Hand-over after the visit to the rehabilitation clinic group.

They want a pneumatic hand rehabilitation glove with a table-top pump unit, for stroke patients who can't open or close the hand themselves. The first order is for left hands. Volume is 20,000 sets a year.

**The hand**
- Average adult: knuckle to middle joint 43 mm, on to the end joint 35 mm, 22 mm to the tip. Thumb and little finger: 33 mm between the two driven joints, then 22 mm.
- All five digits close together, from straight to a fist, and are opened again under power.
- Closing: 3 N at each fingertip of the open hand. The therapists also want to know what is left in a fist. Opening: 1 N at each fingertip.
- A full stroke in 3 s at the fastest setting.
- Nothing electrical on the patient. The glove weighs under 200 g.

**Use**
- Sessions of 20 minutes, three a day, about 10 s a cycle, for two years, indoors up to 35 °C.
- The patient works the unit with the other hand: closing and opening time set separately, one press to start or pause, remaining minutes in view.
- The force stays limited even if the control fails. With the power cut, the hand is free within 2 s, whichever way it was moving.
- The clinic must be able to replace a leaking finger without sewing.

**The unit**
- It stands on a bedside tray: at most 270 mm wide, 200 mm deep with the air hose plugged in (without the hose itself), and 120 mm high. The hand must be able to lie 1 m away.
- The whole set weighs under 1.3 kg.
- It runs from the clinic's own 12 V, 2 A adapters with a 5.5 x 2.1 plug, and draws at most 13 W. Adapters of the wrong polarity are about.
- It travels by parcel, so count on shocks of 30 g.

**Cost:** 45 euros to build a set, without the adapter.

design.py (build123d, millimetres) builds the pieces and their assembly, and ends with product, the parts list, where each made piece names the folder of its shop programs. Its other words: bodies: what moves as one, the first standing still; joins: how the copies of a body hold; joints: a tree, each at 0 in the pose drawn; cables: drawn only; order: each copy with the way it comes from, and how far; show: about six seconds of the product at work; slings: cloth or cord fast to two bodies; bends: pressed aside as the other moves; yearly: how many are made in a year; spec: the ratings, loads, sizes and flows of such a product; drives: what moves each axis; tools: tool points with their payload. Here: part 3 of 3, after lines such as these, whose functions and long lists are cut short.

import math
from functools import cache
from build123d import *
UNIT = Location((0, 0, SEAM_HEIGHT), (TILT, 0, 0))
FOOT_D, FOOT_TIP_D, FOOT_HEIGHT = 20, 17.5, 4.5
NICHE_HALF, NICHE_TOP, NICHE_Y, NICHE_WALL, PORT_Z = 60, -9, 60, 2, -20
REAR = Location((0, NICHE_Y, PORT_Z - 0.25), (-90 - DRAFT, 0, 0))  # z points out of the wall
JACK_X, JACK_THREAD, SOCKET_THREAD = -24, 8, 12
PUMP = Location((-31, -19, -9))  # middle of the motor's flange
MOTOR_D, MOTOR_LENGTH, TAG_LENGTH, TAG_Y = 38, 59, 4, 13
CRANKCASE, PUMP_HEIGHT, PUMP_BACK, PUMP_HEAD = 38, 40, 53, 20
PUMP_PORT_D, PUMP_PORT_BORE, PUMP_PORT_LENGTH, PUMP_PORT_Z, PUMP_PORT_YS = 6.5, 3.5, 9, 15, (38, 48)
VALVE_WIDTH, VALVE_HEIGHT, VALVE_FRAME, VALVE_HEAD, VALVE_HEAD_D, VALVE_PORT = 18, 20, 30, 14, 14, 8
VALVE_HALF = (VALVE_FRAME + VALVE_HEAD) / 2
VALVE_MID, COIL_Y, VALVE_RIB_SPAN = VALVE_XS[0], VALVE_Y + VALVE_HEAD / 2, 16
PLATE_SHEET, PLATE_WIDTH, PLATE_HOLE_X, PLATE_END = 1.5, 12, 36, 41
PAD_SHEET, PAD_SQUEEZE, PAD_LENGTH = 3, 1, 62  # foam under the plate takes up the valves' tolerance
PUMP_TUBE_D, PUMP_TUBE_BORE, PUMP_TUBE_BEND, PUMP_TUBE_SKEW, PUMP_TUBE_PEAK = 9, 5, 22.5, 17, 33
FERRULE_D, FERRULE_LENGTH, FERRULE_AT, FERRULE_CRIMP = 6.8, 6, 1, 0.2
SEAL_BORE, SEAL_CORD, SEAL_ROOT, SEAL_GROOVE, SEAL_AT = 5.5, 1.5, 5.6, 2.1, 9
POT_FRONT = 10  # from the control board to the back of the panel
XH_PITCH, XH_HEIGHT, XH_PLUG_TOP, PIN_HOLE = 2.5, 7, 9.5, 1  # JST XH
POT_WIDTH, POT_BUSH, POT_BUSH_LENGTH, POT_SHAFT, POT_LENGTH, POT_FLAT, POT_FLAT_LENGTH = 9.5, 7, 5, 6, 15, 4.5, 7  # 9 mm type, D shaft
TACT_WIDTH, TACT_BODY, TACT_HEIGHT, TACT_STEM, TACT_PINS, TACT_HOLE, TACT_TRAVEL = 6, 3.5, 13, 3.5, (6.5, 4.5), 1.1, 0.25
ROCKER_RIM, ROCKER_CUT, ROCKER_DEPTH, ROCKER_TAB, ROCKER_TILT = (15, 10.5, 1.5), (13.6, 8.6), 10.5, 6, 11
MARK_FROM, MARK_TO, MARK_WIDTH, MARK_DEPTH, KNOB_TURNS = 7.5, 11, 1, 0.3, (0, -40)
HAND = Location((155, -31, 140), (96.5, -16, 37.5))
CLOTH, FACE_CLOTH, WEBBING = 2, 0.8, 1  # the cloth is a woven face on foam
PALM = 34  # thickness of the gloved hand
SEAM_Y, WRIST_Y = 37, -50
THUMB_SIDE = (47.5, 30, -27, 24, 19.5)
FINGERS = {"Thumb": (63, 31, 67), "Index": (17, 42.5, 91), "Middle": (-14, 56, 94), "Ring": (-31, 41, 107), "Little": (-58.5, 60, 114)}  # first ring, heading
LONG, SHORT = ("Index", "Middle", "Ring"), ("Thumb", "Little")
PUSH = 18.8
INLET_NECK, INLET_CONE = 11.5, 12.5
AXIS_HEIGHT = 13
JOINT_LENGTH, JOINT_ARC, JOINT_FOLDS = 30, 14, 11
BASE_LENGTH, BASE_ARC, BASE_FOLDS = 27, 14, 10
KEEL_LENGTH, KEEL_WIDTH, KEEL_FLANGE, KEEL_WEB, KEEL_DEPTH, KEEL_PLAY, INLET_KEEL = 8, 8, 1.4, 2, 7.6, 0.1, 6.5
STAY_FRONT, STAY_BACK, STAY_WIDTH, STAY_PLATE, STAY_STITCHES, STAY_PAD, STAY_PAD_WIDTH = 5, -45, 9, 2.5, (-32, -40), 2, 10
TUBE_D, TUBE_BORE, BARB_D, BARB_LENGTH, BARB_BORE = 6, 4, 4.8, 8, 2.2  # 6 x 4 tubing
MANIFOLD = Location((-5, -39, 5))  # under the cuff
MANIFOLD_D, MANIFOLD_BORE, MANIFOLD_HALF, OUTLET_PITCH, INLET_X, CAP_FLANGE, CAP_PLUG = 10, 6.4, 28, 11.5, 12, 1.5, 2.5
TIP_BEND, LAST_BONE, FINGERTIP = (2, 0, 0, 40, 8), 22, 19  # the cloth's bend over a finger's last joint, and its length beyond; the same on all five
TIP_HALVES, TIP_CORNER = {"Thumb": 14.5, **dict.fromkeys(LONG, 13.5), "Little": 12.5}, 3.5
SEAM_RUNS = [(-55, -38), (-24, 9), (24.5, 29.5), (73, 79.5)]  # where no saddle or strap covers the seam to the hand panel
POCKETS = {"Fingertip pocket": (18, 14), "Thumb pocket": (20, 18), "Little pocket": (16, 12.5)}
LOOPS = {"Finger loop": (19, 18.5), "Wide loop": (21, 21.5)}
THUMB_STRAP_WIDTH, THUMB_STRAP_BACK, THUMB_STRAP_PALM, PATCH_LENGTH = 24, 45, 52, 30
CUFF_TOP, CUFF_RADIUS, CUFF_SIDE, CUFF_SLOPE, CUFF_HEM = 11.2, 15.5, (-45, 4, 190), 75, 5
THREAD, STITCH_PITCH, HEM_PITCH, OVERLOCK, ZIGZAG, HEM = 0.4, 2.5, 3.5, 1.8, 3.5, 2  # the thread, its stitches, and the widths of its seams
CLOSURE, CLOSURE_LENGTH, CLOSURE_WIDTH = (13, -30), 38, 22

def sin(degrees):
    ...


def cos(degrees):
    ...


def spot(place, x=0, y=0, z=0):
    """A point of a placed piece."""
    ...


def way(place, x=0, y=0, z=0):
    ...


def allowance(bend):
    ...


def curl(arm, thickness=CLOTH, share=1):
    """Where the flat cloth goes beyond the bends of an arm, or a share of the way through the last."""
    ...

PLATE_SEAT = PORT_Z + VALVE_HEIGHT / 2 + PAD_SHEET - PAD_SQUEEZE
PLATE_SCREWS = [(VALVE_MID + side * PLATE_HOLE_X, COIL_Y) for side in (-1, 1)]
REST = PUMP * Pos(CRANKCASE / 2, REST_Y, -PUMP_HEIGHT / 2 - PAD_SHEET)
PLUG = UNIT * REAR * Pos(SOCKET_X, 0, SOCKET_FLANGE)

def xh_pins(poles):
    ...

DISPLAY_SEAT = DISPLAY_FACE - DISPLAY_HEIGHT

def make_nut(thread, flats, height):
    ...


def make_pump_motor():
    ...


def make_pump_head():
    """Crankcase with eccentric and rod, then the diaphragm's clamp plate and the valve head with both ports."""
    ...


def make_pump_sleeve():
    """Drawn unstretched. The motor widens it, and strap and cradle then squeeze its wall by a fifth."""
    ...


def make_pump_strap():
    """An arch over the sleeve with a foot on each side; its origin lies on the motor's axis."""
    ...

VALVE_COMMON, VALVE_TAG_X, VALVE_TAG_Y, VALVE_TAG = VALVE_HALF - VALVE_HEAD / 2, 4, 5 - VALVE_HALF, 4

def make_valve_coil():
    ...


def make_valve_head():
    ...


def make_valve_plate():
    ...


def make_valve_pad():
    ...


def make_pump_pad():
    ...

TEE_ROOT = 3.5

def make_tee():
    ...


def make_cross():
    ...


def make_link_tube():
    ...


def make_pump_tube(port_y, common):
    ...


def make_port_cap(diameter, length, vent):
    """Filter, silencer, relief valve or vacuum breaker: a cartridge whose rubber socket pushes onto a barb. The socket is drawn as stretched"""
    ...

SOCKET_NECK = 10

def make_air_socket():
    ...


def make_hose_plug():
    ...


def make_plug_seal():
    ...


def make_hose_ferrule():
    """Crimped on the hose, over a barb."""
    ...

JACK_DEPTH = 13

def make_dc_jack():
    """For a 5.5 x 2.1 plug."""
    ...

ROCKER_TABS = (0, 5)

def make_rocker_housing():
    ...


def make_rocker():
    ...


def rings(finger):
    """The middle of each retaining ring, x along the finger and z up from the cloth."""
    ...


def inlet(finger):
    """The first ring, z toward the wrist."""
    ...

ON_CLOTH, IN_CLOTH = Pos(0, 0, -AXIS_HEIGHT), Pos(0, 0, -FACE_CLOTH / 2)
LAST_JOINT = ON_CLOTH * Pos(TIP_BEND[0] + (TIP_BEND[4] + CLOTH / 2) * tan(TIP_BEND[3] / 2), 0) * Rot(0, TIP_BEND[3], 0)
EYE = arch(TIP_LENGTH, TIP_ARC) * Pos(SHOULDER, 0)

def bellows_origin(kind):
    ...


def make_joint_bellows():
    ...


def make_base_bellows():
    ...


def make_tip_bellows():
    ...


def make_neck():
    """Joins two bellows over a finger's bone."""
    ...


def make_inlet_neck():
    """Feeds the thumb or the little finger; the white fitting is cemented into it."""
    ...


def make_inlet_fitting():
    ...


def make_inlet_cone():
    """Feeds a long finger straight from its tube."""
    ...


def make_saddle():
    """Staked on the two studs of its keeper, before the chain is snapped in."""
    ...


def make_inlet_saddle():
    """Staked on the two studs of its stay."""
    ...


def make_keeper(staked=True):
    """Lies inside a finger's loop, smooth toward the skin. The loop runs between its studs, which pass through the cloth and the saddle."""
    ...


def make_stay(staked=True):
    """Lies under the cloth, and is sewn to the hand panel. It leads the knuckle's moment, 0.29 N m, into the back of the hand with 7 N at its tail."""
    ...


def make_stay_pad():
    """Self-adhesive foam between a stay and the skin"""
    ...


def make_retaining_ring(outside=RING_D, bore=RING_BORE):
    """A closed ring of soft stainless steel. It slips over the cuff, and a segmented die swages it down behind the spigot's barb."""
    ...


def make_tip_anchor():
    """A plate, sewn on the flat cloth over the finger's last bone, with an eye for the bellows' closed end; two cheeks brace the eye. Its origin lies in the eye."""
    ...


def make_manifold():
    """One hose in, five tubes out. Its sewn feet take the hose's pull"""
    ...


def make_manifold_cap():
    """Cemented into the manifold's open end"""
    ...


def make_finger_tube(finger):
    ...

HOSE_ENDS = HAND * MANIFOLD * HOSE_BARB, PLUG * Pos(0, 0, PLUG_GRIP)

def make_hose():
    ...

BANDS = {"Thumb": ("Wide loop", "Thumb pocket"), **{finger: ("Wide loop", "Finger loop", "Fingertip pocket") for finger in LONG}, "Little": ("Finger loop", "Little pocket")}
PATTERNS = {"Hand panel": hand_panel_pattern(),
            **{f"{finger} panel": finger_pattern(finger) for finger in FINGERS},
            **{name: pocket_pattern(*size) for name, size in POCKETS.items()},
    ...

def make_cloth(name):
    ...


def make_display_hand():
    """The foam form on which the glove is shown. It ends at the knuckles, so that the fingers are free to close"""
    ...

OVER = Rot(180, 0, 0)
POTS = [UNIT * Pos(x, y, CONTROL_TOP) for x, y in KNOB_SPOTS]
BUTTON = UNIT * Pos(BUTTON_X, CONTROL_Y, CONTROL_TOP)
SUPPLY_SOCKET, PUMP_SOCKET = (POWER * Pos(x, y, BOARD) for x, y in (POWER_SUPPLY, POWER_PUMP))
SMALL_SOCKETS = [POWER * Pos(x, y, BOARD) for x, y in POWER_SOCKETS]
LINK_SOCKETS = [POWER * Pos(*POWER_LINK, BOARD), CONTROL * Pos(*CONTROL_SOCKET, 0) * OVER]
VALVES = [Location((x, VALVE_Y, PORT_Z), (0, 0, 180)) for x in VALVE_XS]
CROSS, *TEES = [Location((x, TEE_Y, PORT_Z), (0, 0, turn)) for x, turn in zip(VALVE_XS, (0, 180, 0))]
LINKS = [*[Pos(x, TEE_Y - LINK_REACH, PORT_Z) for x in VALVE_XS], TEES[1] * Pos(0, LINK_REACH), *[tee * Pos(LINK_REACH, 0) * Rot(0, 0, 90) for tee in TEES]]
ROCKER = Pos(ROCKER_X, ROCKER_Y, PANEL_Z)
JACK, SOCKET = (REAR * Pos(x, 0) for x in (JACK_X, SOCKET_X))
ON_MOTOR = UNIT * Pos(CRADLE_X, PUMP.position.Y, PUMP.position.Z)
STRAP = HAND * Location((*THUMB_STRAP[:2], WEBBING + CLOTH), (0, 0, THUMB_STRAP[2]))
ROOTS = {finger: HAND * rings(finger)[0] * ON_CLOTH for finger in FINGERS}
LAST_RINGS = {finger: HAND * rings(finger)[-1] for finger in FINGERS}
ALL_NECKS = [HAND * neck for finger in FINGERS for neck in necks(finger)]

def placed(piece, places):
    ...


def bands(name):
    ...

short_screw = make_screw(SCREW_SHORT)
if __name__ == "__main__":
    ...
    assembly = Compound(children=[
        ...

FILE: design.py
        *placed(short_screw, [UNIT * Pos(x, y, PLATE_SEAT + PLATE_SHEET) for x, y in PLATE_SCREWS]),  # Screw
        UNIT * PUMP * make_pump_motor(),  # Pump motor-1
        UNIT * PUMP * make_pump_head(),  # Pump head-1
        ON_MOTOR * make_pump_sleeve(),  # Pump sleeve-1
        ON_MOTOR * make_pump_strap(),  # Pump strap-1
        UNIT * REST * make_pump_pad(),  # Pump pad-1
        *placed(make_valve_coil(), [UNIT * valve for valve in VALVES]),  # Valve coil
        *placed(make_valve_head(), [UNIT * valve for valve in VALVES]),  # Valve head
        UNIT * Pos(VALVE_MID, COIL_Y, PLATE_SEAT) * make_valve_plate(),  # Valve plate-1
        UNIT * Pos(VALVE_MID, COIL_Y, PLATE_SEAT - PAD_SHEET) * make_valve_pad(),  # Valve pad-1
        *placed(make_tee(), [UNIT * tee for tee in TEES]),  # Tee
        UNIT * CROSS * make_cross(),  # Cross-1
        *placed(make_link_tube(), [UNIT * link for link in LINKS]),  # Link tube
        UNIT * make_pump_tube(PUMP_PORT_YS[0], spot(VALVES[0], y=VALVE_COMMON)),  # Suction tube-1
        UNIT * make_pump_tube(PUMP_PORT_YS[1], spot(VALVES[1], y=VALVE_COMMON)),  # Pressure tube-1
        UNIT * VALVES[0] * Pos(0, VALVE_HALF + 1) * Rot(-90, 0, 0) * make_port_cap(10, 15, 6),  # Intake filter-1
        UNIT * VALVES[1] * Pos(0, VALVE_HALF + 1) * Rot(-90, 0, 0) * make_port_cap(9, 12, 5),  # Silencer-1
        UNIT * TEES[0] * Pos(0, -TEE_ROOT) * Rot(90, 0, 0) * make_port_cap(11, 19, 2),  # Relief valve-1
        UNIT * CROSS * Pos(0, TEE_ROOT) * Rot(-90, 0, 0) * make_port_cap(11, 19, 4),  # Vacuum breaker-1
        UNIT * SOCKET * make_air_socket(),  # Air socket-1
        UNIT * SOCKET * Pos(0, 0, -NICHE_WALL) * OVER * make_nut(SOCKET_THREAD, 14, 2),  # Air socket nut-1
        UNIT * JACK * make_dc_jack(),  # DC jack-1
        UNIT * JACK * Pos(0, 0, -NICHE_WALL) * OVER * make_nut(JACK_THREAD, 13, 4),  # DC jack nut-1
        UNIT * ROCKER * make_rocker_housing(),  # Power switch-1
        UNIT * ROCKER * Pos(0, 0, ROCKER_RIM[2] / 2) * Rot(0, ROCKER_TILT, 0) * make_rocker(),  # Power rocker-1
        PLUG * make_hose_plug(),  # Hose plug-1
        PLUG * Pos(0, 0, -SEAL_AT) * make_plug_seal(),  # Plug seal-1
        Location() * make_hose(),  # Hose-1
        *placed(make_hose_ferrule(), [end * Pos(0, 0, FERRULE_AT) for end in HOSE_ENDS]),  # Hose ferrule
        HAND * make_cloth("Hand panel"),  # Hand panel-1
        HAND * Pos(0, 0, CUFF_TOP) * make_cloth("Cuff band"),  # Cuff band-1
        STRAP * make_cloth("Thumb strap"),  # Thumb strap-1
        STRAP * Pos(PATCH_LENGTH / 2 + 2 - THUMB_STRAP_BACK, 0, -CLOTH) * make_cloth("Hook patch"),  # Hook patch-1
        HAND * Location((*CLOSURE, -PALM), (0, 0, THUMB_SIDE[2])) * make_cloth("Wrist closure"),  # Wrist closure-1
        ROOTS["Thumb"] * make_cloth("Thumb panel"),  # Thumb panel-1
        ROOTS["Index"] * make_cloth("Index panel"),  # Index panel-1
        ROOTS["Middle"] * make_cloth("Middle panel"),  # Middle panel-1
        ROOTS["Ring"] * make_cloth("Ring panel"),  # Ring panel-1
        ROOTS["Little"] * make_cloth("Little panel"),  # Little panel-1
        *bands("Thumb pocket"),  # Thumb pocket
        *bands("Fingertip pocket"),  # Fingertip pocket
        *bands("Little pocket"),  # Little pocket
        *bands("Wide loop"),  # Wide loop
        *bands("Finger loop"),  # Finger loop
        *placed(make_base_bellows(), [HAND * rings(finger)[0] * bellows_origin("base") for finger in SHORT]),  # Base bellows
        *placed(make_joint_bellows(), [HAND * rings(finger)[ring] * bellows_origin("joint") for finger in LONG for ring in (0, 2)]),  # Joint bellows
        *placed(make_tip_bellows(), [ring * bellows_origin("tip") for ring in LAST_RINGS.values()]),  # Tip bellows
        *placed(make_neck(), [neck * Rot(0, -90, 0) for neck in ALL_NECKS]),  # Neck
        *placed(make_saddle(), [neck * ON_CLOTH for neck in ALL_NECKS]),  # Saddle
        *placed(make_keeper(), [neck * ON_CLOTH * Pos(0, 0, -CLOTH - WEBBING) for neck in ALL_NECKS]),  # Keeper
        *placed(make_inlet_saddle(), [root * Pos(-INLET_KEEL, 0) for root in ROOTS.values()]),  # Inlet saddle
        *placed(make_stay(), [root * Pos(0, 0, -CLOTH) for root in ROOTS.values()]),  # Stay
        *placed(make_stay_pad(), [root * Pos(0, 0, -CLOTH - STAY_PLATE - STAY_PAD) for root in ROOTS.values()]),  # Stay pad
        *placed(make_tip_anchor(), [ring * EYE for ring in LAST_RINGS.values()]),  # Tip anchor
        *placed(make_retaining_ring(), [HAND * ring * Rot(0, 90, 0) for finger in FINGERS for ring in rings(finger)]),  # Retaining ring
        *placed(make_inlet_neck(), [HAND * inlet(finger) for finger in SHORT]),  # Inlet neck
        *placed(make_inlet_fitting(), [HAND * inlet(finger) * Pos(0, 0, INLET_NECK) for finger in SHORT]),  # Inlet fitting
        *placed(make_inlet_cone(), [HAND * inlet(finger) for finger in LONG]),  # Inlet cone
        HAND * make_finger_tube("Thumb"),  # Thumb tube-1
        HAND * make_finger_tube("Index"),  # Index tube-1
        HAND * make_finger_tube("Middle"),  # Middle tube-1
        HAND * make_finger_tube("Ring"),  # Ring tube-1
        HAND * make_finger_tube("Little"),  # Little tube-1
        HAND * MANIFOLD * make_manifold(),  # Manifold-1
        HAND * MANIFOLD * Pos(MANIFOLD_HALF, 0) * Rot(0, 90, 0) * make_manifold_cap(),  # Manifold cap-1
        Location() * make_display_hand(),  # Display hand-1
    ])


# ======================================================================================================================
# Product
# ======================================================================================================================
def made(name, material, finish, **words):
    return {name: {"folder": name.lower().replace(" ", "_"), "material": material, "finish": finish, **words}}


def bought(name, what, material, finish, grams, **words):
    return {name: {"bought": what, "material": material, "finish": finish, "grams": grams, **words}}


def thread(male, d, pitch, start, end):
    return [{"male": male, "d": d, "pitch": pitch, "from": [0, 0, start], "to": [0, 0, end]}]


def copies(name, *numbers):
    return [f"{name}-{n}" for n in numbers]


def put(names, direction, travel=40):
    return {"put": [names] if isinstance(names, str) else list(names), "from": direction, "travel": travel}


def first(*names):
    return {"put": list(names)}


def group(name, *steps):
    return {"group": name, "steps": list(steps)}


RELIEF_BAR, VACUUM_BAR = 1.2, 0.6  # they also limit the working pressures
BLUE, BLACK = "#1c78c8 fabric", "#18181a fabric"
PUMP_TYPE = "diaphragm air pump for pressure and vacuum, 12 V 7 W, 11 L/min, -75 to 200 kPa"
VALVE_TYPE = "miniature 3/2 solenoid air valve, 12 V 2.5 W, -80 to 200 kPa"
POT_TYPE = "PCB potentiometer 9 mm, 10k linear, M7 bush, D shaft 15"
TACT_TYPE = "tactile switch 6 x 6 x 13, through-hole, 3.5 N"
ROCKER_TYPE = "miniature snap-in rocker switch KCD11, single pole, 3 A, red rocker"
DISPLAY_TYPE = "LED display 0.36 inch, two digits, green, common cathode"
XH_TYPES = {poles: f"JST XH connector, {poles}-pole, header and keyed plug, 3 A" for poles in (2, 3, 4, 5)}
CLOTH_FINISHES = {"Hand panel": BLACK, "Cuff band": "#3a3a3e fabric", "Hook patch": BLACK, "Wrist closure": BLACK, **dict.fromkeys([*LOOPS, *POCKETS], BLACK)}

pieces = {
    **made("Lower shell", "ABS", "#f2eef0 plastic"),
    **made("Upper shell", "ABS", "#f2eef0 plastic"),
    **made("Overlay", "PET", "#8e9094 plastic"),
    **made("Display window", "PC", "clear"),
    **made("Knob", "aluminium 6061-T6", "aluminium"),
    **made("Knob insert", "ABS", "black plastic"),
    **made("Button cap", "ABS", "chrome"),
    **made("Control board", "FR4", "green plastic"),
    **made("Power board", "FR4", "green plastic"),
    **made("Pump sleeve", "rubber EPDM", "black rubber"),
    **made("Pump strap", "galvanised steel DX51D", "zinc steel"),
    **made("Valve plate", "galvanised steel DX51D", "zinc steel"),
    **made("Valve pad", "foam", "#2a2a2a foam"),
    **made("Pump pad", "foam", "#2a2a2a foam"),
    **made("Hose plug", "acetal (POM)", "white plastic"),
    **{name: entry for cloth in PATTERNS for name, entry in made(cloth, "fabric", CLOTH_FINISHES.get(cloth, BLUE)).items()},
    **made("Base bellows", "TPU", "#1b1b1d rubber", flexible=True),
    **made("Joint bellows", "TPU", "#1b1b1d rubber", flexible=True),
    **made("Tip bellows", "TPU", "#1b1b1d rubber", flexible=True),
    **made("Neck", "PC", "black plastic"),
    **made("Saddle", "PA6", "black plastic"),
    **made("Keeper", "PA6", "black plastic", set=True),
    **made("Inlet saddle", "PA6", "black plastic"),
    **made("Stay", "PA6-GF30", "black plastic", set=True),
    **made("Stay pad", "foam", "#2a2a2a foam"),
    **made("Tip anchor", "PA6-GF30", "black plastic"),
    **made("Retaining ring", "stainless steel 304", "stainless steel", set=True),
    **made("Inlet neck", "PC", "black plastic"),
    **made("Inlet fitting", "PC", "white plastic"),
    **made("Inlet cone", "PC", "black plastic"),
    **made("Manifold", "PC", "white plastic"),
    **made("Manifold cap", "PC", "white plastic"),
    "Screw": {"bought": "TAPPING 2.9x9.5"},
    "Shell screw": {"bought": "TAPPING 2.9x13"},
    "Foot": {"bought": f"FOOT {FOOT_D}x{FOOT_HEIGHT}", "finish": "#8a8c88 rubber"},
    "Plug seal": {"bought": f"ORING {SEAL_BORE}x{SEAL_CORD}", "material": "rubber NBR"},
    "DC jack": {"bought": "JACK 5.5x2.1"},
    "DC jack nut": {"bought": "ISO4035 M8x1"},
    **bought("Potentiometer", POT_TYPE, "zinc steel", "zinc steel", 3.4, threads=thread(True, POT_BUSH, 0.75, POT_FRONT + 0.5, POT_FRONT + POT_BUSH_LENGTH)),
    **bought("Potentiometer shaft", POT_TYPE, "aluminium", "aluminium", 1.1),
    **bought("Potentiometer nut", "thin panel nut M7x0.75, hexagon 10, 2 thick, brass", "brass", "nickel", 0.7, threads=thread(False, POT_BUSH, 0.75, 0, 2)),
    **bought("Start switch", TACT_TYPE, "PA6", "black plastic", 0.25),
    **bought("Start switch stem", TACT_TYPE, "acetal (POM)", "black plastic", 0.14),
    **bought("Display", DISPLAY_TYPE, "PC", "#8fb454 plastic", 1.9),
    **bought("Display socket", f"socket strip 1 x 5, 2.54 pitch, {DISPLAY_SEAT:.1f} high, with spring contacts", "PA6", "black plastic", 0.25),
    **bought("Two-pole socket", XH_TYPES[2], "PA6", "white plastic", 0.2),
    **bought("Two-pole plug", XH_TYPES[2], "PA6", "white plastic", 0.2),
    **bought("Three-pole socket", XH_TYPES[3], "PA6", "white plastic", 0.3),
    **bought("Three-pole plug", XH_TYPES[3], "PA6", "white plastic", 0.3),
    **bought("Four-pole socket", XH_TYPES[4], "PA6", "white plastic", 0.4),
    **bought("Four-pole plug", XH_TYPES[4], "PA6", "white plastic", 0.4),
    **bought("Five-pole socket", XH_TYPES[5], "PA6", "white plastic", 0.5),
    **bought("Five-pole plug", XH_TYPES[5], "PA6", "white plastic", 0.5),
    **bought("Pump motor", PUMP_TYPE, "steel", "zinc steel", 210),
    **bought("Pump head", PUMP_TYPE, "acetal (POM)", "black plastic", 95),
    **bought("Valve coil", VALVE_TYPE, "steel", "zinc steel", 37),
    **bought("Valve head", VALVE_TYPE, "acetal (POM)", "white plastic", 3),
    **bought("Tee", "barbed tee for 4 mm tube", "PP", "white plastic", 0.4),
    **bought("Cross", "barbed cross for 4 mm tube", "PP", "white plastic", 0.5),
    **bought("Intake filter", "push-on intake filter with foam element", "PP", "white plastic", 1),
    **bought("Silencer", "push-on exhaust silencer, porous plastic", "HDPE", "grey plastic", 1),
    **bought("Relief valve", f"push-on spring relief valve, opens at {RELIEF_BAR} bar", "brass", "brass", 8),
    **bought("Vacuum breaker", f"push-on spring vacuum relief valve, opens at -{VACUUM_BAR} bar", "brass", "brass", 8),
    **bought("Air socket", "panel quick coupling with spring latch, M12x1, barb for 4 mm tube", "acetal (POM)", "white plastic", 2, threads=thread(True, SOCKET_THREAD, 1, -SOCKET_NECK, 0)),
    **bought("Air socket nut", "thin panel nut M12x1, hexagon 14, 2 thick, brass", "brass", "nickel", 1, threads=thread(False, SOCKET_THREAD, 1, 0, 2)),
    **bought("Power switch", ROCKER_TYPE, "PA6", "black plastic", 1.4),
    **bought("Power rocker", ROCKER_TYPE, "PA6", "red plastic", 0.5),
    **bought("Link tube", "polyurethane tube 6 x 4, 15 long", "TPU", "#e8e8e0 rubber", 0.3, tube=TUBE_D),
    **bought("Suction tube", "silicone tube 9 x 5, 97 long", "silicone", "#e8e8e0 rubber", 4.9, tube=PUMP_TUBE_D),
    **bought("Pressure tube", "silicone tube 9 x 5, 131 long", "silicone", "#e8e8e0 rubber", 6.6, tube=PUMP_TUBE_D),
    **bought("Hose", "black polyurethane hose 6 x 4, 1200 long", "TPU", "black rubber", 22.5, tube=TUBE_D),
    **bought("Hose ferrule", "crimp ferrule for 6 mm hose, 6 long", "brass", "nickel", 0.5),
    **{name: entry for finger in FINGERS for name, entry in bought(f"{finger} tube", f"black polyurethane tube 6 x 4, cut for the {finger.lower()} finger", "TPU", "black rubber", 1.4, tube=TUBE_D).items()},
    **bought("Display hand", "foam display hand with a weighted foot", "foam", "#f4f3f5 foam", 150, prop=True),
}

UNIT_UP, UNIT_DOWN, REAR_OUT, REAR_IN = way(UNIT, z=1), way(UNIT, z=-1), way(UNIT * REAR, z=1), way(UNIT * REAR, z=-1)
UNIT_RIGHT, UNIT_LEFT, UNIT_BACK, UNIT_FRONT = way(UNIT, x=1), way(UNIT, x=-1), way(UNIT, y=1), way(UNIT, y=-1)
bodies = {"base": [], "closing knob": ["Potentiometer shaft-1", "Knob insert-1", "Knob-1"], "opening knob": ["Potentiometer shaft-2", "Knob insert-2", "Knob-2"],
          "start button": ["Start switch stem-1", "Button cap-1"], "rocker": ["Power rocker-1"]}
joints = [
    *[{"name": name, "type": "hinge", "on": "base", "moves": f"{name.split()[0]} knob", "at": spot(pot, z=POT_FRONT), "axis": UNIT_UP, "range": [-150 - turn, 150 - turn]}
      for name, pot, turn in zip(("closing time", "opening time"), POTS, KNOB_TURNS)],
    {"name": "start", "type": "slide", "on": "base", "moves": "start button", "at": spot(BUTTON, z=TACT_BODY), "axis": UNIT_DOWN, "range": [0, TACT_TRAVEL]},
    {"name": "power", "type": "hinge", "on": "base", "moves": "rocker", "at": spot(UNIT * ROCKER, z=ROCKER_RIM[2] / 2), "axis": way(UNIT * ROCKER, y=-1), "range": [0, 2 * ROCKER_TILT]},
]
joins = [
    ["Display window-1", "Upper shell-1", "glue"], ["Overlay-1", "Display window-1", "glue"],
    ["Overlay-1", "Upper shell-1", "glue"], *[[foot, "Lower shell-1", "glue"] for foot in copies("Foot", 1, 2, 3, 4)],
    *[[f"Knob insert-{n}", f"Knob-{n}", "glue"] for n in (1, 2)], *[[f"Knob insert-{n}", f"Potentiometer shaft-{n}", "press"] for n in (1, 2)],
    ["Button cap-1", "Start switch stem-1", "press"], ["Valve pad-1", "Valve plate-1", "glue"], ["Pump pad-1", "Lower shell-1", "glue"],
    *[[f"Display socket-{n}", "Display-1", "press"] for n in (1, 2)], *[[f"Hose ferrule-{n}", "Hose-1", "crimp"] for n in (1, 2)],
    *[[part, "Control board-1", "solder"] for part in (*copies("Potentiometer", 1, 2), "Start switch-1", *copies("Display socket", 1, 2), "Five-pole socket-2")],
    *[[part, "Power board-1", "solder"] for part in (*copies("Two-pole socket", 1, 2, 3), "Three-pole socket-1", "Four-pole socket-1", "Five-pole socket-1")],
    ["Power switch-1", "Upper shell-1", "snap"], ["Hose plug-1", "Air socket-1", "snap"], ["Manifold cap-1", "Manifold-1", "glue"],
    *[[f"Inlet fitting-{n}", f"Inlet neck-{n}", "glue"] for n in (1, 2)],
    *[[a, b, "press"] for a, b in (
        ("Pump sleeve-1", "Pump motor-1"), ("Suction tube-1", "Pump head-1"), ("Suction tube-1", "Valve head-1"), ("Pressure tube-1", "Pump head-1"), ("Pressure tube-1", "Valve head-2"),
        ("Link tube-1", "Valve coil-1"), ("Link tube-1", "Cross-1"), ("Link tube-2", "Valve coil-2"), ("Link tube-2", "Tee-1"), ("Link tube-3", "Valve coil-3"), ("Link tube-3", "Tee-2"),
        ("Link tube-4", "Tee-2"), ("Link tube-4", "Air socket-1"), ("Link tube-5", "Tee-1"), ("Link tube-5", "Cross-1"), ("Link tube-6", "Tee-2"), ("Link tube-6", "Cross-1"),
        ("Intake filter-1", "Valve head-1"), ("Silencer-1", "Valve head-2"), ("Relief valve-1", "Tee-1"), ("Vacuum breaker-1", "Cross-1"), ("Hose-1", "Hose plug-1"), ("Hose-1", "Manifold-1"))],
    # Thumb strap and wrist closure are sewn at one end only; their other ends hook onto the panel's loop face
    *[[part, "Hand panel-1", "sew"] for part in ("Cuff band-1", "Thumb strap-1", "Wrist closure-1", "Manifold-1")], ["Hook patch-1", "Thumb strap-1", "sew"],
]

# Axes of the fingers: name, range from the straight finger, angle as drawn, degrees a second.
# The cloth's woven face returns the bellows' thrust, so each hinge lies in it, and the lever reaches from there to the bellows' middle.
# The rating is the push at 1.2 bar on that lever; the relief valve allows no more. The bellows' arch adds to the lever and its folds take from the push:
#   a knuckle gives 0.29 N m as drawn, 0.19 at 40 degrees and 0.09 in a fist. The payload, 0.27 N m, is what a fingertip of the open hand closes against.
# On the hand the wearer's joints lie lower than the hinges, and the finger slides in its elastic loops
AXES = {"Thumb": [("base", 45, BASE_ARC, 25), ("tip", 60, TIP_BEND[3], 30)], "Little": [("base", 70, BASE_ARC, 35), ("tip", 80, TIP_BEND[3], 40)],
        **{finger: [("knuckle", 70, JOINT_ARC, 35), ("middle", 80, JOINT_ARC, 40), ("tip", 50, TIP_BEND[3], 25)] for finger in LONG}}
LEVER = AXIS_HEIGHT + FACE_CLOTH / 2
TIP_LEVER = (LAST_JOINT * IN_CLOTH).position.cross(EYE.position.normalized()).length  # to the chord of the hooked bellows
slings, drives, flows, tools, pressed_aside, grasp, open_hand = [], [], [], [], [], {}, {}
panel_steps, sewing_steps, staking_steps, loop_groups, chain_groups, snap_steps = [], [], [], [], [], []
band_count = dict.fromkeys([*LOOPS, *POCKETS], 0)
ring_count = neck_count = 0

for number, finger in enumerate(FINGERS, 1):
    if finger in LONG:
        n = LONG.index(finger) + 1
        chain, mouth = [*copies("Joint bellows", 2 * n - 1, 2 * n), f"Tip bellows-{number}"], f"Inlet cone-{n}"
    else:
        n = SHORT.index(finger) + 1
        chain, mouth = [f"Base bellows-{n}", f"Tip bellows-{number}"], f"Inlet neck-{n}"
    places = [HAND * ring for ring in rings(finger)]
    hoops = copies("Retaining ring", *range(ring_count + 1, ring_count + len(places) + 1))
    neck_numbers = range(neck_count + 1, neck_count + len(chain))
    ring_count, neck_count = ring_count + len(places), neck_count + len(chain) - 1
    seats = [f"Inlet saddle-{number}", *copies("Saddle", *neck_numbers), f"Tip anchor-{number}"]
    plugs, keepers = [mouth, *copies("Neck", *neck_numbers)], copies("Keeper", *neck_numbers)
    links = ["base", *[f"{finger.lower()} link {k + 1}" for k in range(len(chain))]]
    panel, stay, pad, tube, held = f"{finger} panel-1", f"Stay-{number}", f"Stay pad-{number}", f"{finger} tube-1", []
    for band in BANDS[finger]:
        band_count[band] += 1
        held.append(f"{band}-{band_count[band]}")
    for k, (name, travel, drawn, speed) in enumerate(AXES[finger]):
        joint, last = f"{finger.lower()} {name}", k == len(chain) - 1
        hinge = places[2 * k] * (LAST_JOINT if last else bellows_origin("joint" if finger in LONG else "base") * ON_CLOTH) * IN_CLOTH
        torque = round(PUSH * (TIP_LEVER if last else LEVER) / 1000, 2)
        joints.append({"name": joint, "type": "hinge", "on": links[k], "moves": links[k + 1], "at": spot(hinge), "axis": way(hinge, y=1), "range": [-drawn, travel - drawn], "flexes": chain[k]})
        drives.append({"joint": joint, "by": [chain[k], seats[k + 1]], "rated": torque, "peak": torque, "speed": speed})
        bodies[links[k + 1]] = [seats[k + 1], held[k]] + ([] if last else [keepers[k], plugs[k + 1], *hoops[2 * k + 1:2 * k + 3], chain[k + 1]])
        joins += [[plugs[k], seats[k], "snap"], [chain[k], plugs[k], "press"]]
        if last:
            joins += [[chain[k], seats[-1], "snap"], [panel, seats[-1], "sew"], [panel, held[k], "sew"]]
        else:
            joins += [[chain[k], plugs[k + 1], "press"], [keepers[k], seats[k + 1], "stake"], [held[k], keepers[k], "glue"]]
        grasp[joint], open_hand[joint] = round((0.9 if last else 0.57) * travel - drawn), round(-drawn * (0.5 if last else 0.7))
        chain_groups.append(group(f"{joint} bellows", first(chain[k]), *[put(hoops[j], way(places[j], x=j % 2 * 2 - 1), 6) for j in range(2 * k, 2 * k + 2 - last)]))
    bodies[links[1]].append(panel)
    slings.append([panel, links[0], links[-1]])  # sewn at both ends; between them it hangs on the keepers' studs and bends with each link
    pressed_aside += [held[-2:]] if finger in SHORT else []  # near the end of its range, the pocket dents the elastic loop
    joins += [[hoop, chain[k // 2], "crimp"] for k, hoop in enumerate(hoops)]
    joins += [[panel, "Hand panel-1", "sew"], [stay, "Hand panel-1", "sew"], [stay, seats[0], "stake"], [pad, stay, "glue"]]
    joins += [[tube, mouth if finger in LONG else f"Inlet fitting-{n}", "press"], [tube, "Manifold-1", "press"]]
    flows.append({"of": "air", "bar": RELIEF_BAR, "in": spot(UNIT * PUMP, CRANKCASE + 4, PUMP_PORT_YS[1], PUMP_PORT_Z), "out": spot(places[-1] * EYE, -2), "bore": 2})
    tools.append({"on": seats[-1], "at": spot(places[-1] * LAST_JOINT, FINGERTIP), "payload_kg": 0.3})
    panel_steps.append(put(panel, way(places[0], x=1), 20))
    fingertip = places[-1] * LAST_JOINT
    sewing_steps += [put(stay, way(places[0], z=-1), 10), put(seats[-1], way(fingertip, z=1), 10), put(held[-1], way(fingertip, z=-1), 5)]
    staking_steps += [put(seats[0], way(places[0], z=1), 10), put(pad, way(places[0], z=-1), 5)]
    for keeper, loop, seat, bone in zip(keepers, held, seats[1:], places[1::2]):
        loop_groups.append(group(loop.lower(), first(loop), {"put": [keeper], "path": [way(bone, z=-8), way(bone, x=-20)]}))
        staking_steps += [put(f"@{loop.lower()}", way(bone, z=-1), 8), put(seat, way(bone, z=1), 10)]
    sleeves = [f"@{finger.lower()} {name} bellows" for name, *_ in AXES[finger]]
    chain_groups.append(group(f"{finger} chain", first(mouth), *([] if finger in LONG else [put(f"Inlet fitting-{n}", way(places[0], x=-1), 12)]),
                              *[put(part, way(place, x=1), 12) for part, place in zip(sum(zip(sleeves, plugs[1:]), ()) + (sleeves[-1],), places)]))
    snap_steps.append(put(f"@{finger} chain", way(places[2], z=1), 30))


def lead(colour, start, points, end, d=1.4):
    """A wire in the unit: start and end are places whose z leaves the terminal."""
    return {"d": d, "finish": f"{colour} plastic", "through": [["base", spot(UNIT * start), way(UNIT * start, z=1)], *[["base", spot(UNIT, *point)] for point in points],
                                                              ["base", spot(UNIT * end), way(UNIT * end, z=-1)]]}


def pole(socket, k, poles=2):
    """Where a wire leaves a plug: at its first pole (k = 0) or its last (k = 1)."""
    return socket * Pos(*xh_pins(poles)[-k], XH_PLUG_TOP)


def valve_tag(valve, side):
    return Location(spot(VALVES[valve], side * VALVE_TAG_X, VALVE_TAG_Y, VALVE_HEIGHT / 2 + VALVE_TAG - 1)) * Pos(0, 1) * Rot(-90, 0, 0)


ROCKER_ENDS = [ROCKER * Pos(x, 0, -ROCKER_DEPTH - ROCKER_TAB) * OVER for x in ROCKER_TABS]
JACK_ENDS = [JACK * Pos(x, 0, -JACK_DEPTH) * OVER for x in (-1.5, 1.5)]
MOTOR_ENDS = [PUMP * Pos(-MOTOR_LENGTH - TAG_LENGTH, side * TAG_Y) * Rot(0, -90, 0) for side in (1, -1)]

# Rails: 12 V, 2 A from an outside adapter, through the DC jack, the rocker switch, J1, and the 1.5 A fuse and series diodes of the power board;
#   5 V, 60 mA from the regulator on the power board, through the five-core lead to the control board.
# Pump, 12 V, 0.6 A: MOSFET Q1 with flyback diode, J2. Stalled it draws 1.8 A, and its resettable 1.1 A fuse, which trips sooner on the warm board, cuts it off.
# Inlet and outlet valves, 0.2 A each: Q2 and Q3, J3 and J4. Vent valve, 0.2 A: J5, through a diode to each of Q2 and Q3.
# Knobs, start button and display stand on the control board, whose controller drives Q1 to Q3 through the five-core lead.
# With the inlet valve on, the pump draws from the filter and fills the glove; with the outlet valve on, it empties the glove through the silencer.
#   Either shuts the vent valve. At a pause, a reset, or when the rocker switch cuts the supply, the vent opens and frees the hand from
#   pressure and from vacuum. Relief valve and vacuum breaker need no power.
# The controller pulses Q1: that starts the pump within the supply's 2 A, and slows it to the fingers' speeds.
# Each lead from the lower shell lies in a loop, so that the upper shell can lie behind it, plugged in.
cables = [
    lead("red", JACK_ENDS[0], [(-27, 40, -20), (-34, 38, -20), (-47, 33, -22), (-56, 22, -29), (-69, 26, -31), (-74, 29, -21), (-74, 27, -7), (-68, 25, 3), (-58, 24, 8.5),
                               (-47, 25.5, 9.5), (-39, 26, 14)], ROCKER_ENDS[1]),
    lead("red", ROCKER_ENDS[0], [(-45, 26.5, 16.5), (-54, 28, 13), (-62, 35, 13), (-65, 43, 12), (-66, 50, 5), (-56, 54, 2)], pole(SUPPLY_SOCKET, 0, 4)),
    lead("black", JACK_ENDS[1], [(-23, 40, -23), (-34, 38, -30), (-54, 29, -34), (-68, 34, -33), (-80, 44, -24), (-82, 49, -10), (-68, 53, -3), (-53, 51, -1)], pole(SUPPLY_SOCKET, 1, 4)),
    lead("red", pole(PUMP_SOCKET, 0, 3), [(-47, 48, 5), (-68, 39, 8), (-93, 33, 7), (-103, 18, 4), (-107, 3, -3), (-104, -5, -8)], MOTOR_ENDS[0]),
    lead("black", pole(PUMP_SOCKET, 1, 3), [(-44, 47, 2), (-68, 41, 4), (-96, 35, 3), (-108, 15, 1), (-109, -10, -1), (-106, -24, -5), (-101, -31, -8)], MOTOR_ENDS[1]),
    *[lead(colour, pole(SMALL_SOCKETS[0], k), [(-24 + 2 * k, 51 + k, 1 + 2 * k), (15, 47 + 2 * k, -1), (52, 48 + 2 * k, -2), (70 + 3 * k, 45 + k, -4), (70 + 3 * k, 34 - 2 * k, -7), (58 + 4 * k, 29 - 3 * k, -8),
                                (50 + 8 * k, 17, -7)], valve_tag(0, 1 - 2 * k)) for k, colour in enumerate(("red", "blue"))],
    *[lead(colour, pole(SMALL_SOCKETS[1], k), [(-14 + 2 * k, 50 + k, 5 + 2 * k), (30, 50 + 2 * k, 7), (65, 48 + 2 * k, 7), (86 + 2 * k, 44 + k, 2), (85 + 2 * k, 35 - 2 * k, -3), (74 + 4 * k, 28 - k, -4),
                                (71 + 7 * k, 15, -6)], valve_tag(1, 1 - 2 * k)) for k, colour in enumerate(("red", "yellow"))],
    *[lead(colour, pole(SMALL_SOCKETS[2], k), [(-3 + 2 * k, 56 + k, 3 + 2 * k), (25, 55 + 2 * k, 2), (46 + 2 * k, 53 + 2 * k, -5), (50 + 3 * k, 41, -10), (37 + 4 * k, 31 - 3 * k, -10),
                                (28 + 8 * k, 17, -7)], valve_tag(2, 1 - 2 * k)) for k, colour in enumerate(("red", "green"))],
    *[lead(colour, LINK_SOCKETS[0] * Pos(x, 0, XH_PLUG_TOP), [(x - 44, 31, 5), (x - 43, 20, 1.5), (x - 42, 9.5, 7)], LINK_SOCKETS[1] * Pos(x, 0, XH_PLUG_TOP), 1.1)
      for colour, (x, _) in zip(("red", "black", "white", "blue", "yellow"), xh_pins(5))],
]


def on_cloth(name, x, y, z):
    """Where a point of a flat pattern lies once the cloth is curled."""
    _, thickness, *arms = PATTERNS[name]
    place = Location()
    for arm in arms:
        for k, bend in enumerate(arm, 1):
            reach = (x - bend[0]) * cos(bend[2]) + (y - bend[1]) * sin(bend[2])
            if reach > 0:
                place = curl(arm[:k], thickness, min(reach / allowance(bend), 1))
    return spot(place, x, y, z)


def stitching(name, place, corners, throws, colour, pitch=STITCH_PITCH, links=("base",)):
    """A row of stitches along corners of a pattern. The thread swings between two throws (to the left, up); beyond each bend of a finger it lies on the next link."""
    line, through = FilletPolyline(*corners, radius=TIP_CORNER) if len(corners) > 2 else Line(*corners), []
    count = 2 * round(line.length / pitch)
    for k in range(count + 1):
        left, up = throws[k % 2]
        point = line @ (k / count) + Vector(0, 0, left).cross(line % (k / count))
        passed = sum(point.X > bend[0] + allowance(bend) / 2 for bend in PATTERNS[name][2][:len(links) - 1])
        through.append([links[passed], spot(place, *on_cloth(name, point.X, point.Y, up))])
    return {"d": THREAD, "finish": colour, "through": through}


def edge_of(name, *numbers):
    return [PATTERNS[name][0][n][:2] for n in numbers]


# Overlocked edges of fingertips and thumb, the zigzag between blue and black, the box over the hook patch, and the cuff's hems
PALE_THREAD, BLUE_THREAD = "#6aa6e0 fabric", "#155a9c fabric"
OVER_EDGE, OVER_SEAM, RUNNING = ((OVERLOCK, 0.1), (-0.2, 0.1)), ((ZIGZAG / 2, 0.1), (-ZIGZAG / 2, 0.1)), ((HEM, 0.2), (HEM, -0.3))
BOX = [(x - THUMB_STRAP_BACK, side * (THUMB_STRAP_WIDTH / 2 - 1)) for x, side in ((1, 0), (1, -1), (PATCH_LENGTH + 3, -1), (PATCH_LENGTH + 3, 1), (1, 1), (1, 0.1))]
for finger in FINGERS:
    name, links = f"{finger} panel", ["base", *[f"{finger.lower()} link {k + 1}" for k in range(len(AXES[finger]))]]
    tip = PATTERNS[name][0].index(max(PATTERNS[name][0], key=lambda corner: corner[0]))
    corners = range(len(PATTERNS[name][0]) - 1) if finger == "Thumb" else (tip - 2, tip, tip + 1, tip + 3)
    cables.append(stitching(name, ROOTS[finger], edge_of(name, *corners), OVER_EDGE, PALE_THREAD, links=links))
cables += [
    *[stitching("Hand panel", HAND, [(x, SEAM_Y) for x in ends], OVER_SEAM, BLUE_THREAD) for ends in SEAM_RUNS],
    stitching("Thumb strap", STRAP, BOX, RUNNING, BLUE_THREAD, HEM_PITCH),
    *[stitching("Cuff band", HAND * Pos(0, 0, CUFF_TOP), edge_of("Cuff band", *corners), RUNNING, BLACK, HEM_PITCH) for corners in ((2, 3), (4, 5, 6, 7), (10, 11, 0, 1))],
]

# The glove is sewn flat and bare, each anchor before its pocket's sides; then the saddles are staked. The chains are swaged and leak-tested aside, and snapped in before the tubes and the cuff band.
# The XH plugs are listed with their sockets; they come on their leads, just before the shells are closed
order = [
    first("Lower shell-1"),
    put(["DC jack-1", "Air socket-1"], REAR_OUT), put(["DC jack nut-1", "Air socket nut-1"], REAR_IN, 20),
    put("Link tube-4", REAR_IN, 20),
    group("valves", first("Cross-1"), put("Link tube-5", UNIT_RIGHT, 15), put("Tee-1", UNIT_RIGHT, 15), put("Link tube-6", UNIT_LEFT, 15), put("Tee-2", UNIT_LEFT, 15),
          put(["Relief valve-1", "Vacuum breaker-1"], UNIT_BACK, 15), put(copies("Link tube", 1, 2, 3), UNIT_FRONT, 15),
          *[put([f"Valve coil-{n}", f"Valve head-{n}"], UNIT_FRONT, 15) for n in (1, 2, 3)], put(["Intake filter-1", "Silencer-1"], UNIT_FRONT, 15)),
    {"put": ["@valves"], "path": [UNIT_FRONT * 7, UNIT_UP * 60]},
    group("valve clamp", first("Valve plate-1"), put("Valve pad-1", UNIT_DOWN, 10)), put("@valve clamp", UNIT_UP), put(copies("Screw", 11, 12), UNIT_UP),
    group("pump", first("Pump motor-1", "Pump head-1"), put("Pump sleeve-1", UNIT_LEFT, 60)),
    put("Pump pad-1", UNIT_UP), put("@pump", UNIT_UP, 60), put("Pump strap-1", UNIT_UP), put(copies("Screw", 9, 10), UNIT_UP),
    {"put": ["Suction tube-1", "Pressure tube-1"], "in_place": "threaded"},
    group("control", first("Control board-1"), *[put([f"Potentiometer-{n}", f"Potentiometer shaft-{n}"], UNIT_UP, 10) for n in (1, 2)],
          put(["Start switch-1", "Start switch stem-1"], UNIT_UP, 10), put(copies("Display socket", 1, 2), UNIT_UP, 10), put("Display-1", UNIT_UP, 10),
          put(["Five-pole socket-2", "Five-pole plug-2"], UNIT_DOWN, 10)),
    group("power", first("Power board-1"), *[put([f"Two-pole socket-{n}", f"Two-pole plug-{n}"], UNIT_DOWN, 10) for n in (1, 2, 3)],
          *[put([f"{size}-pole socket-1", f"{size}-pole plug-1"], UNIT_DOWN, 10) for size in ("Three", "Four", "Five")]),
    *[group(f"knob {n}", first(f"Knob-{n}"), put(f"Knob insert-{n}", UNIT_DOWN, 20)) for n in (1, 2)],
    group("lid", first("Upper shell-1"), put("Display window-1", UNIT_UP, 20), put("Overlay-1", UNIT_UP, 20), put(["Power switch-1", "Power rocker-1"], UNIT_UP, 20), put("@control", UNIT_DOWN, 60), put(copies("Screw", 1, 2, 3, 4), UNIT_DOWN),
          put(copies("Potentiometer nut", 1, 2), UNIT_UP, 20), put("@power", UNIT_DOWN), put(copies("Screw", 5, 6, 7, 8), UNIT_DOWN),
          put("@knob 1", UNIT_UP, 20), put("@knob 2", UNIT_UP, 20), put("Button cap-1", UNIT_UP, 20)),
    put("@lid", UNIT_UP, 60), put(copies("Shell screw", 1, 2, 3, 4), UNIT_DOWN, 70), put(copies("Foot", 1, 2, 3, 4), [0, 0, -1], 10),
    *chain_groups, *loop_groups,
    group("manifold", first("Manifold-1"), put("Manifold cap-1", way(HAND, x=1), 10)),
    group("thumb strap", first("Thumb strap-1"), put("Hook patch-1", way(HAND, z=-1), 10)),
    group("glove", first("Hand panel-1"), *panel_steps, *sewing_steps, put("@thumb strap", way(STRAP, x=1), 80),
          put("Wrist closure-1", way(HAND, z=-1), 10), put("@manifold", way(HAND, z=1), 20), *staking_steps, *snap_steps,
          *[{"put": [f"{finger} tube-1"], "in_place": "threaded"} for finger in FINGERS], {"put": ["Cuff band-1"], "in_place": "wound"}),
    put("@glove", way(HAND, z=1), 100),
    group("plug", first("Hose plug-1"), put("Plug seal-1", REAR_IN, 10)),
    put("@plug", REAR_OUT, 20), {"put": ["Hose-1"], "in_place": "threaded"}, {"put": copies("Hose ferrule", 1, 2), "along": "Hose-1"},
    put("Display hand-1", way(HAND, y=-1), 150),
]

product = {
    "name": "Pneumatic hand rehabilitation glove",
    "yearly": 20000,
    "pieces": pieces,
    "bodies": bodies,
    "joins": joins,
    "joints": joints,
    "slings": slings,
    "bends": pressed_aside,
    "drives": drives,
    "tools": tools,
    "cables": cables,
    "order": order,
    "show": [{"move": {"closing time": 60, "opening time": 60}, "seconds": 0.7}, {"move": {"start": TACT_TRAVEL}, "seconds": 0.15}, {"move": {"start": 0}, "seconds": 0.15},
             {"move": open_hand, "seconds": 0.8}, {"move": grasp, "seconds": 2.2}, {"move": open_hand, "seconds": 2}],
    "spec": {"grams": 1170, "volts": 12, "watts": 13, "flows": flows,
             "loads": [{"in": part, "bar": RELIEF_BAR} for part in ("Joint bellows-1", "Manifold-1", "Hose plug-1")]},
}
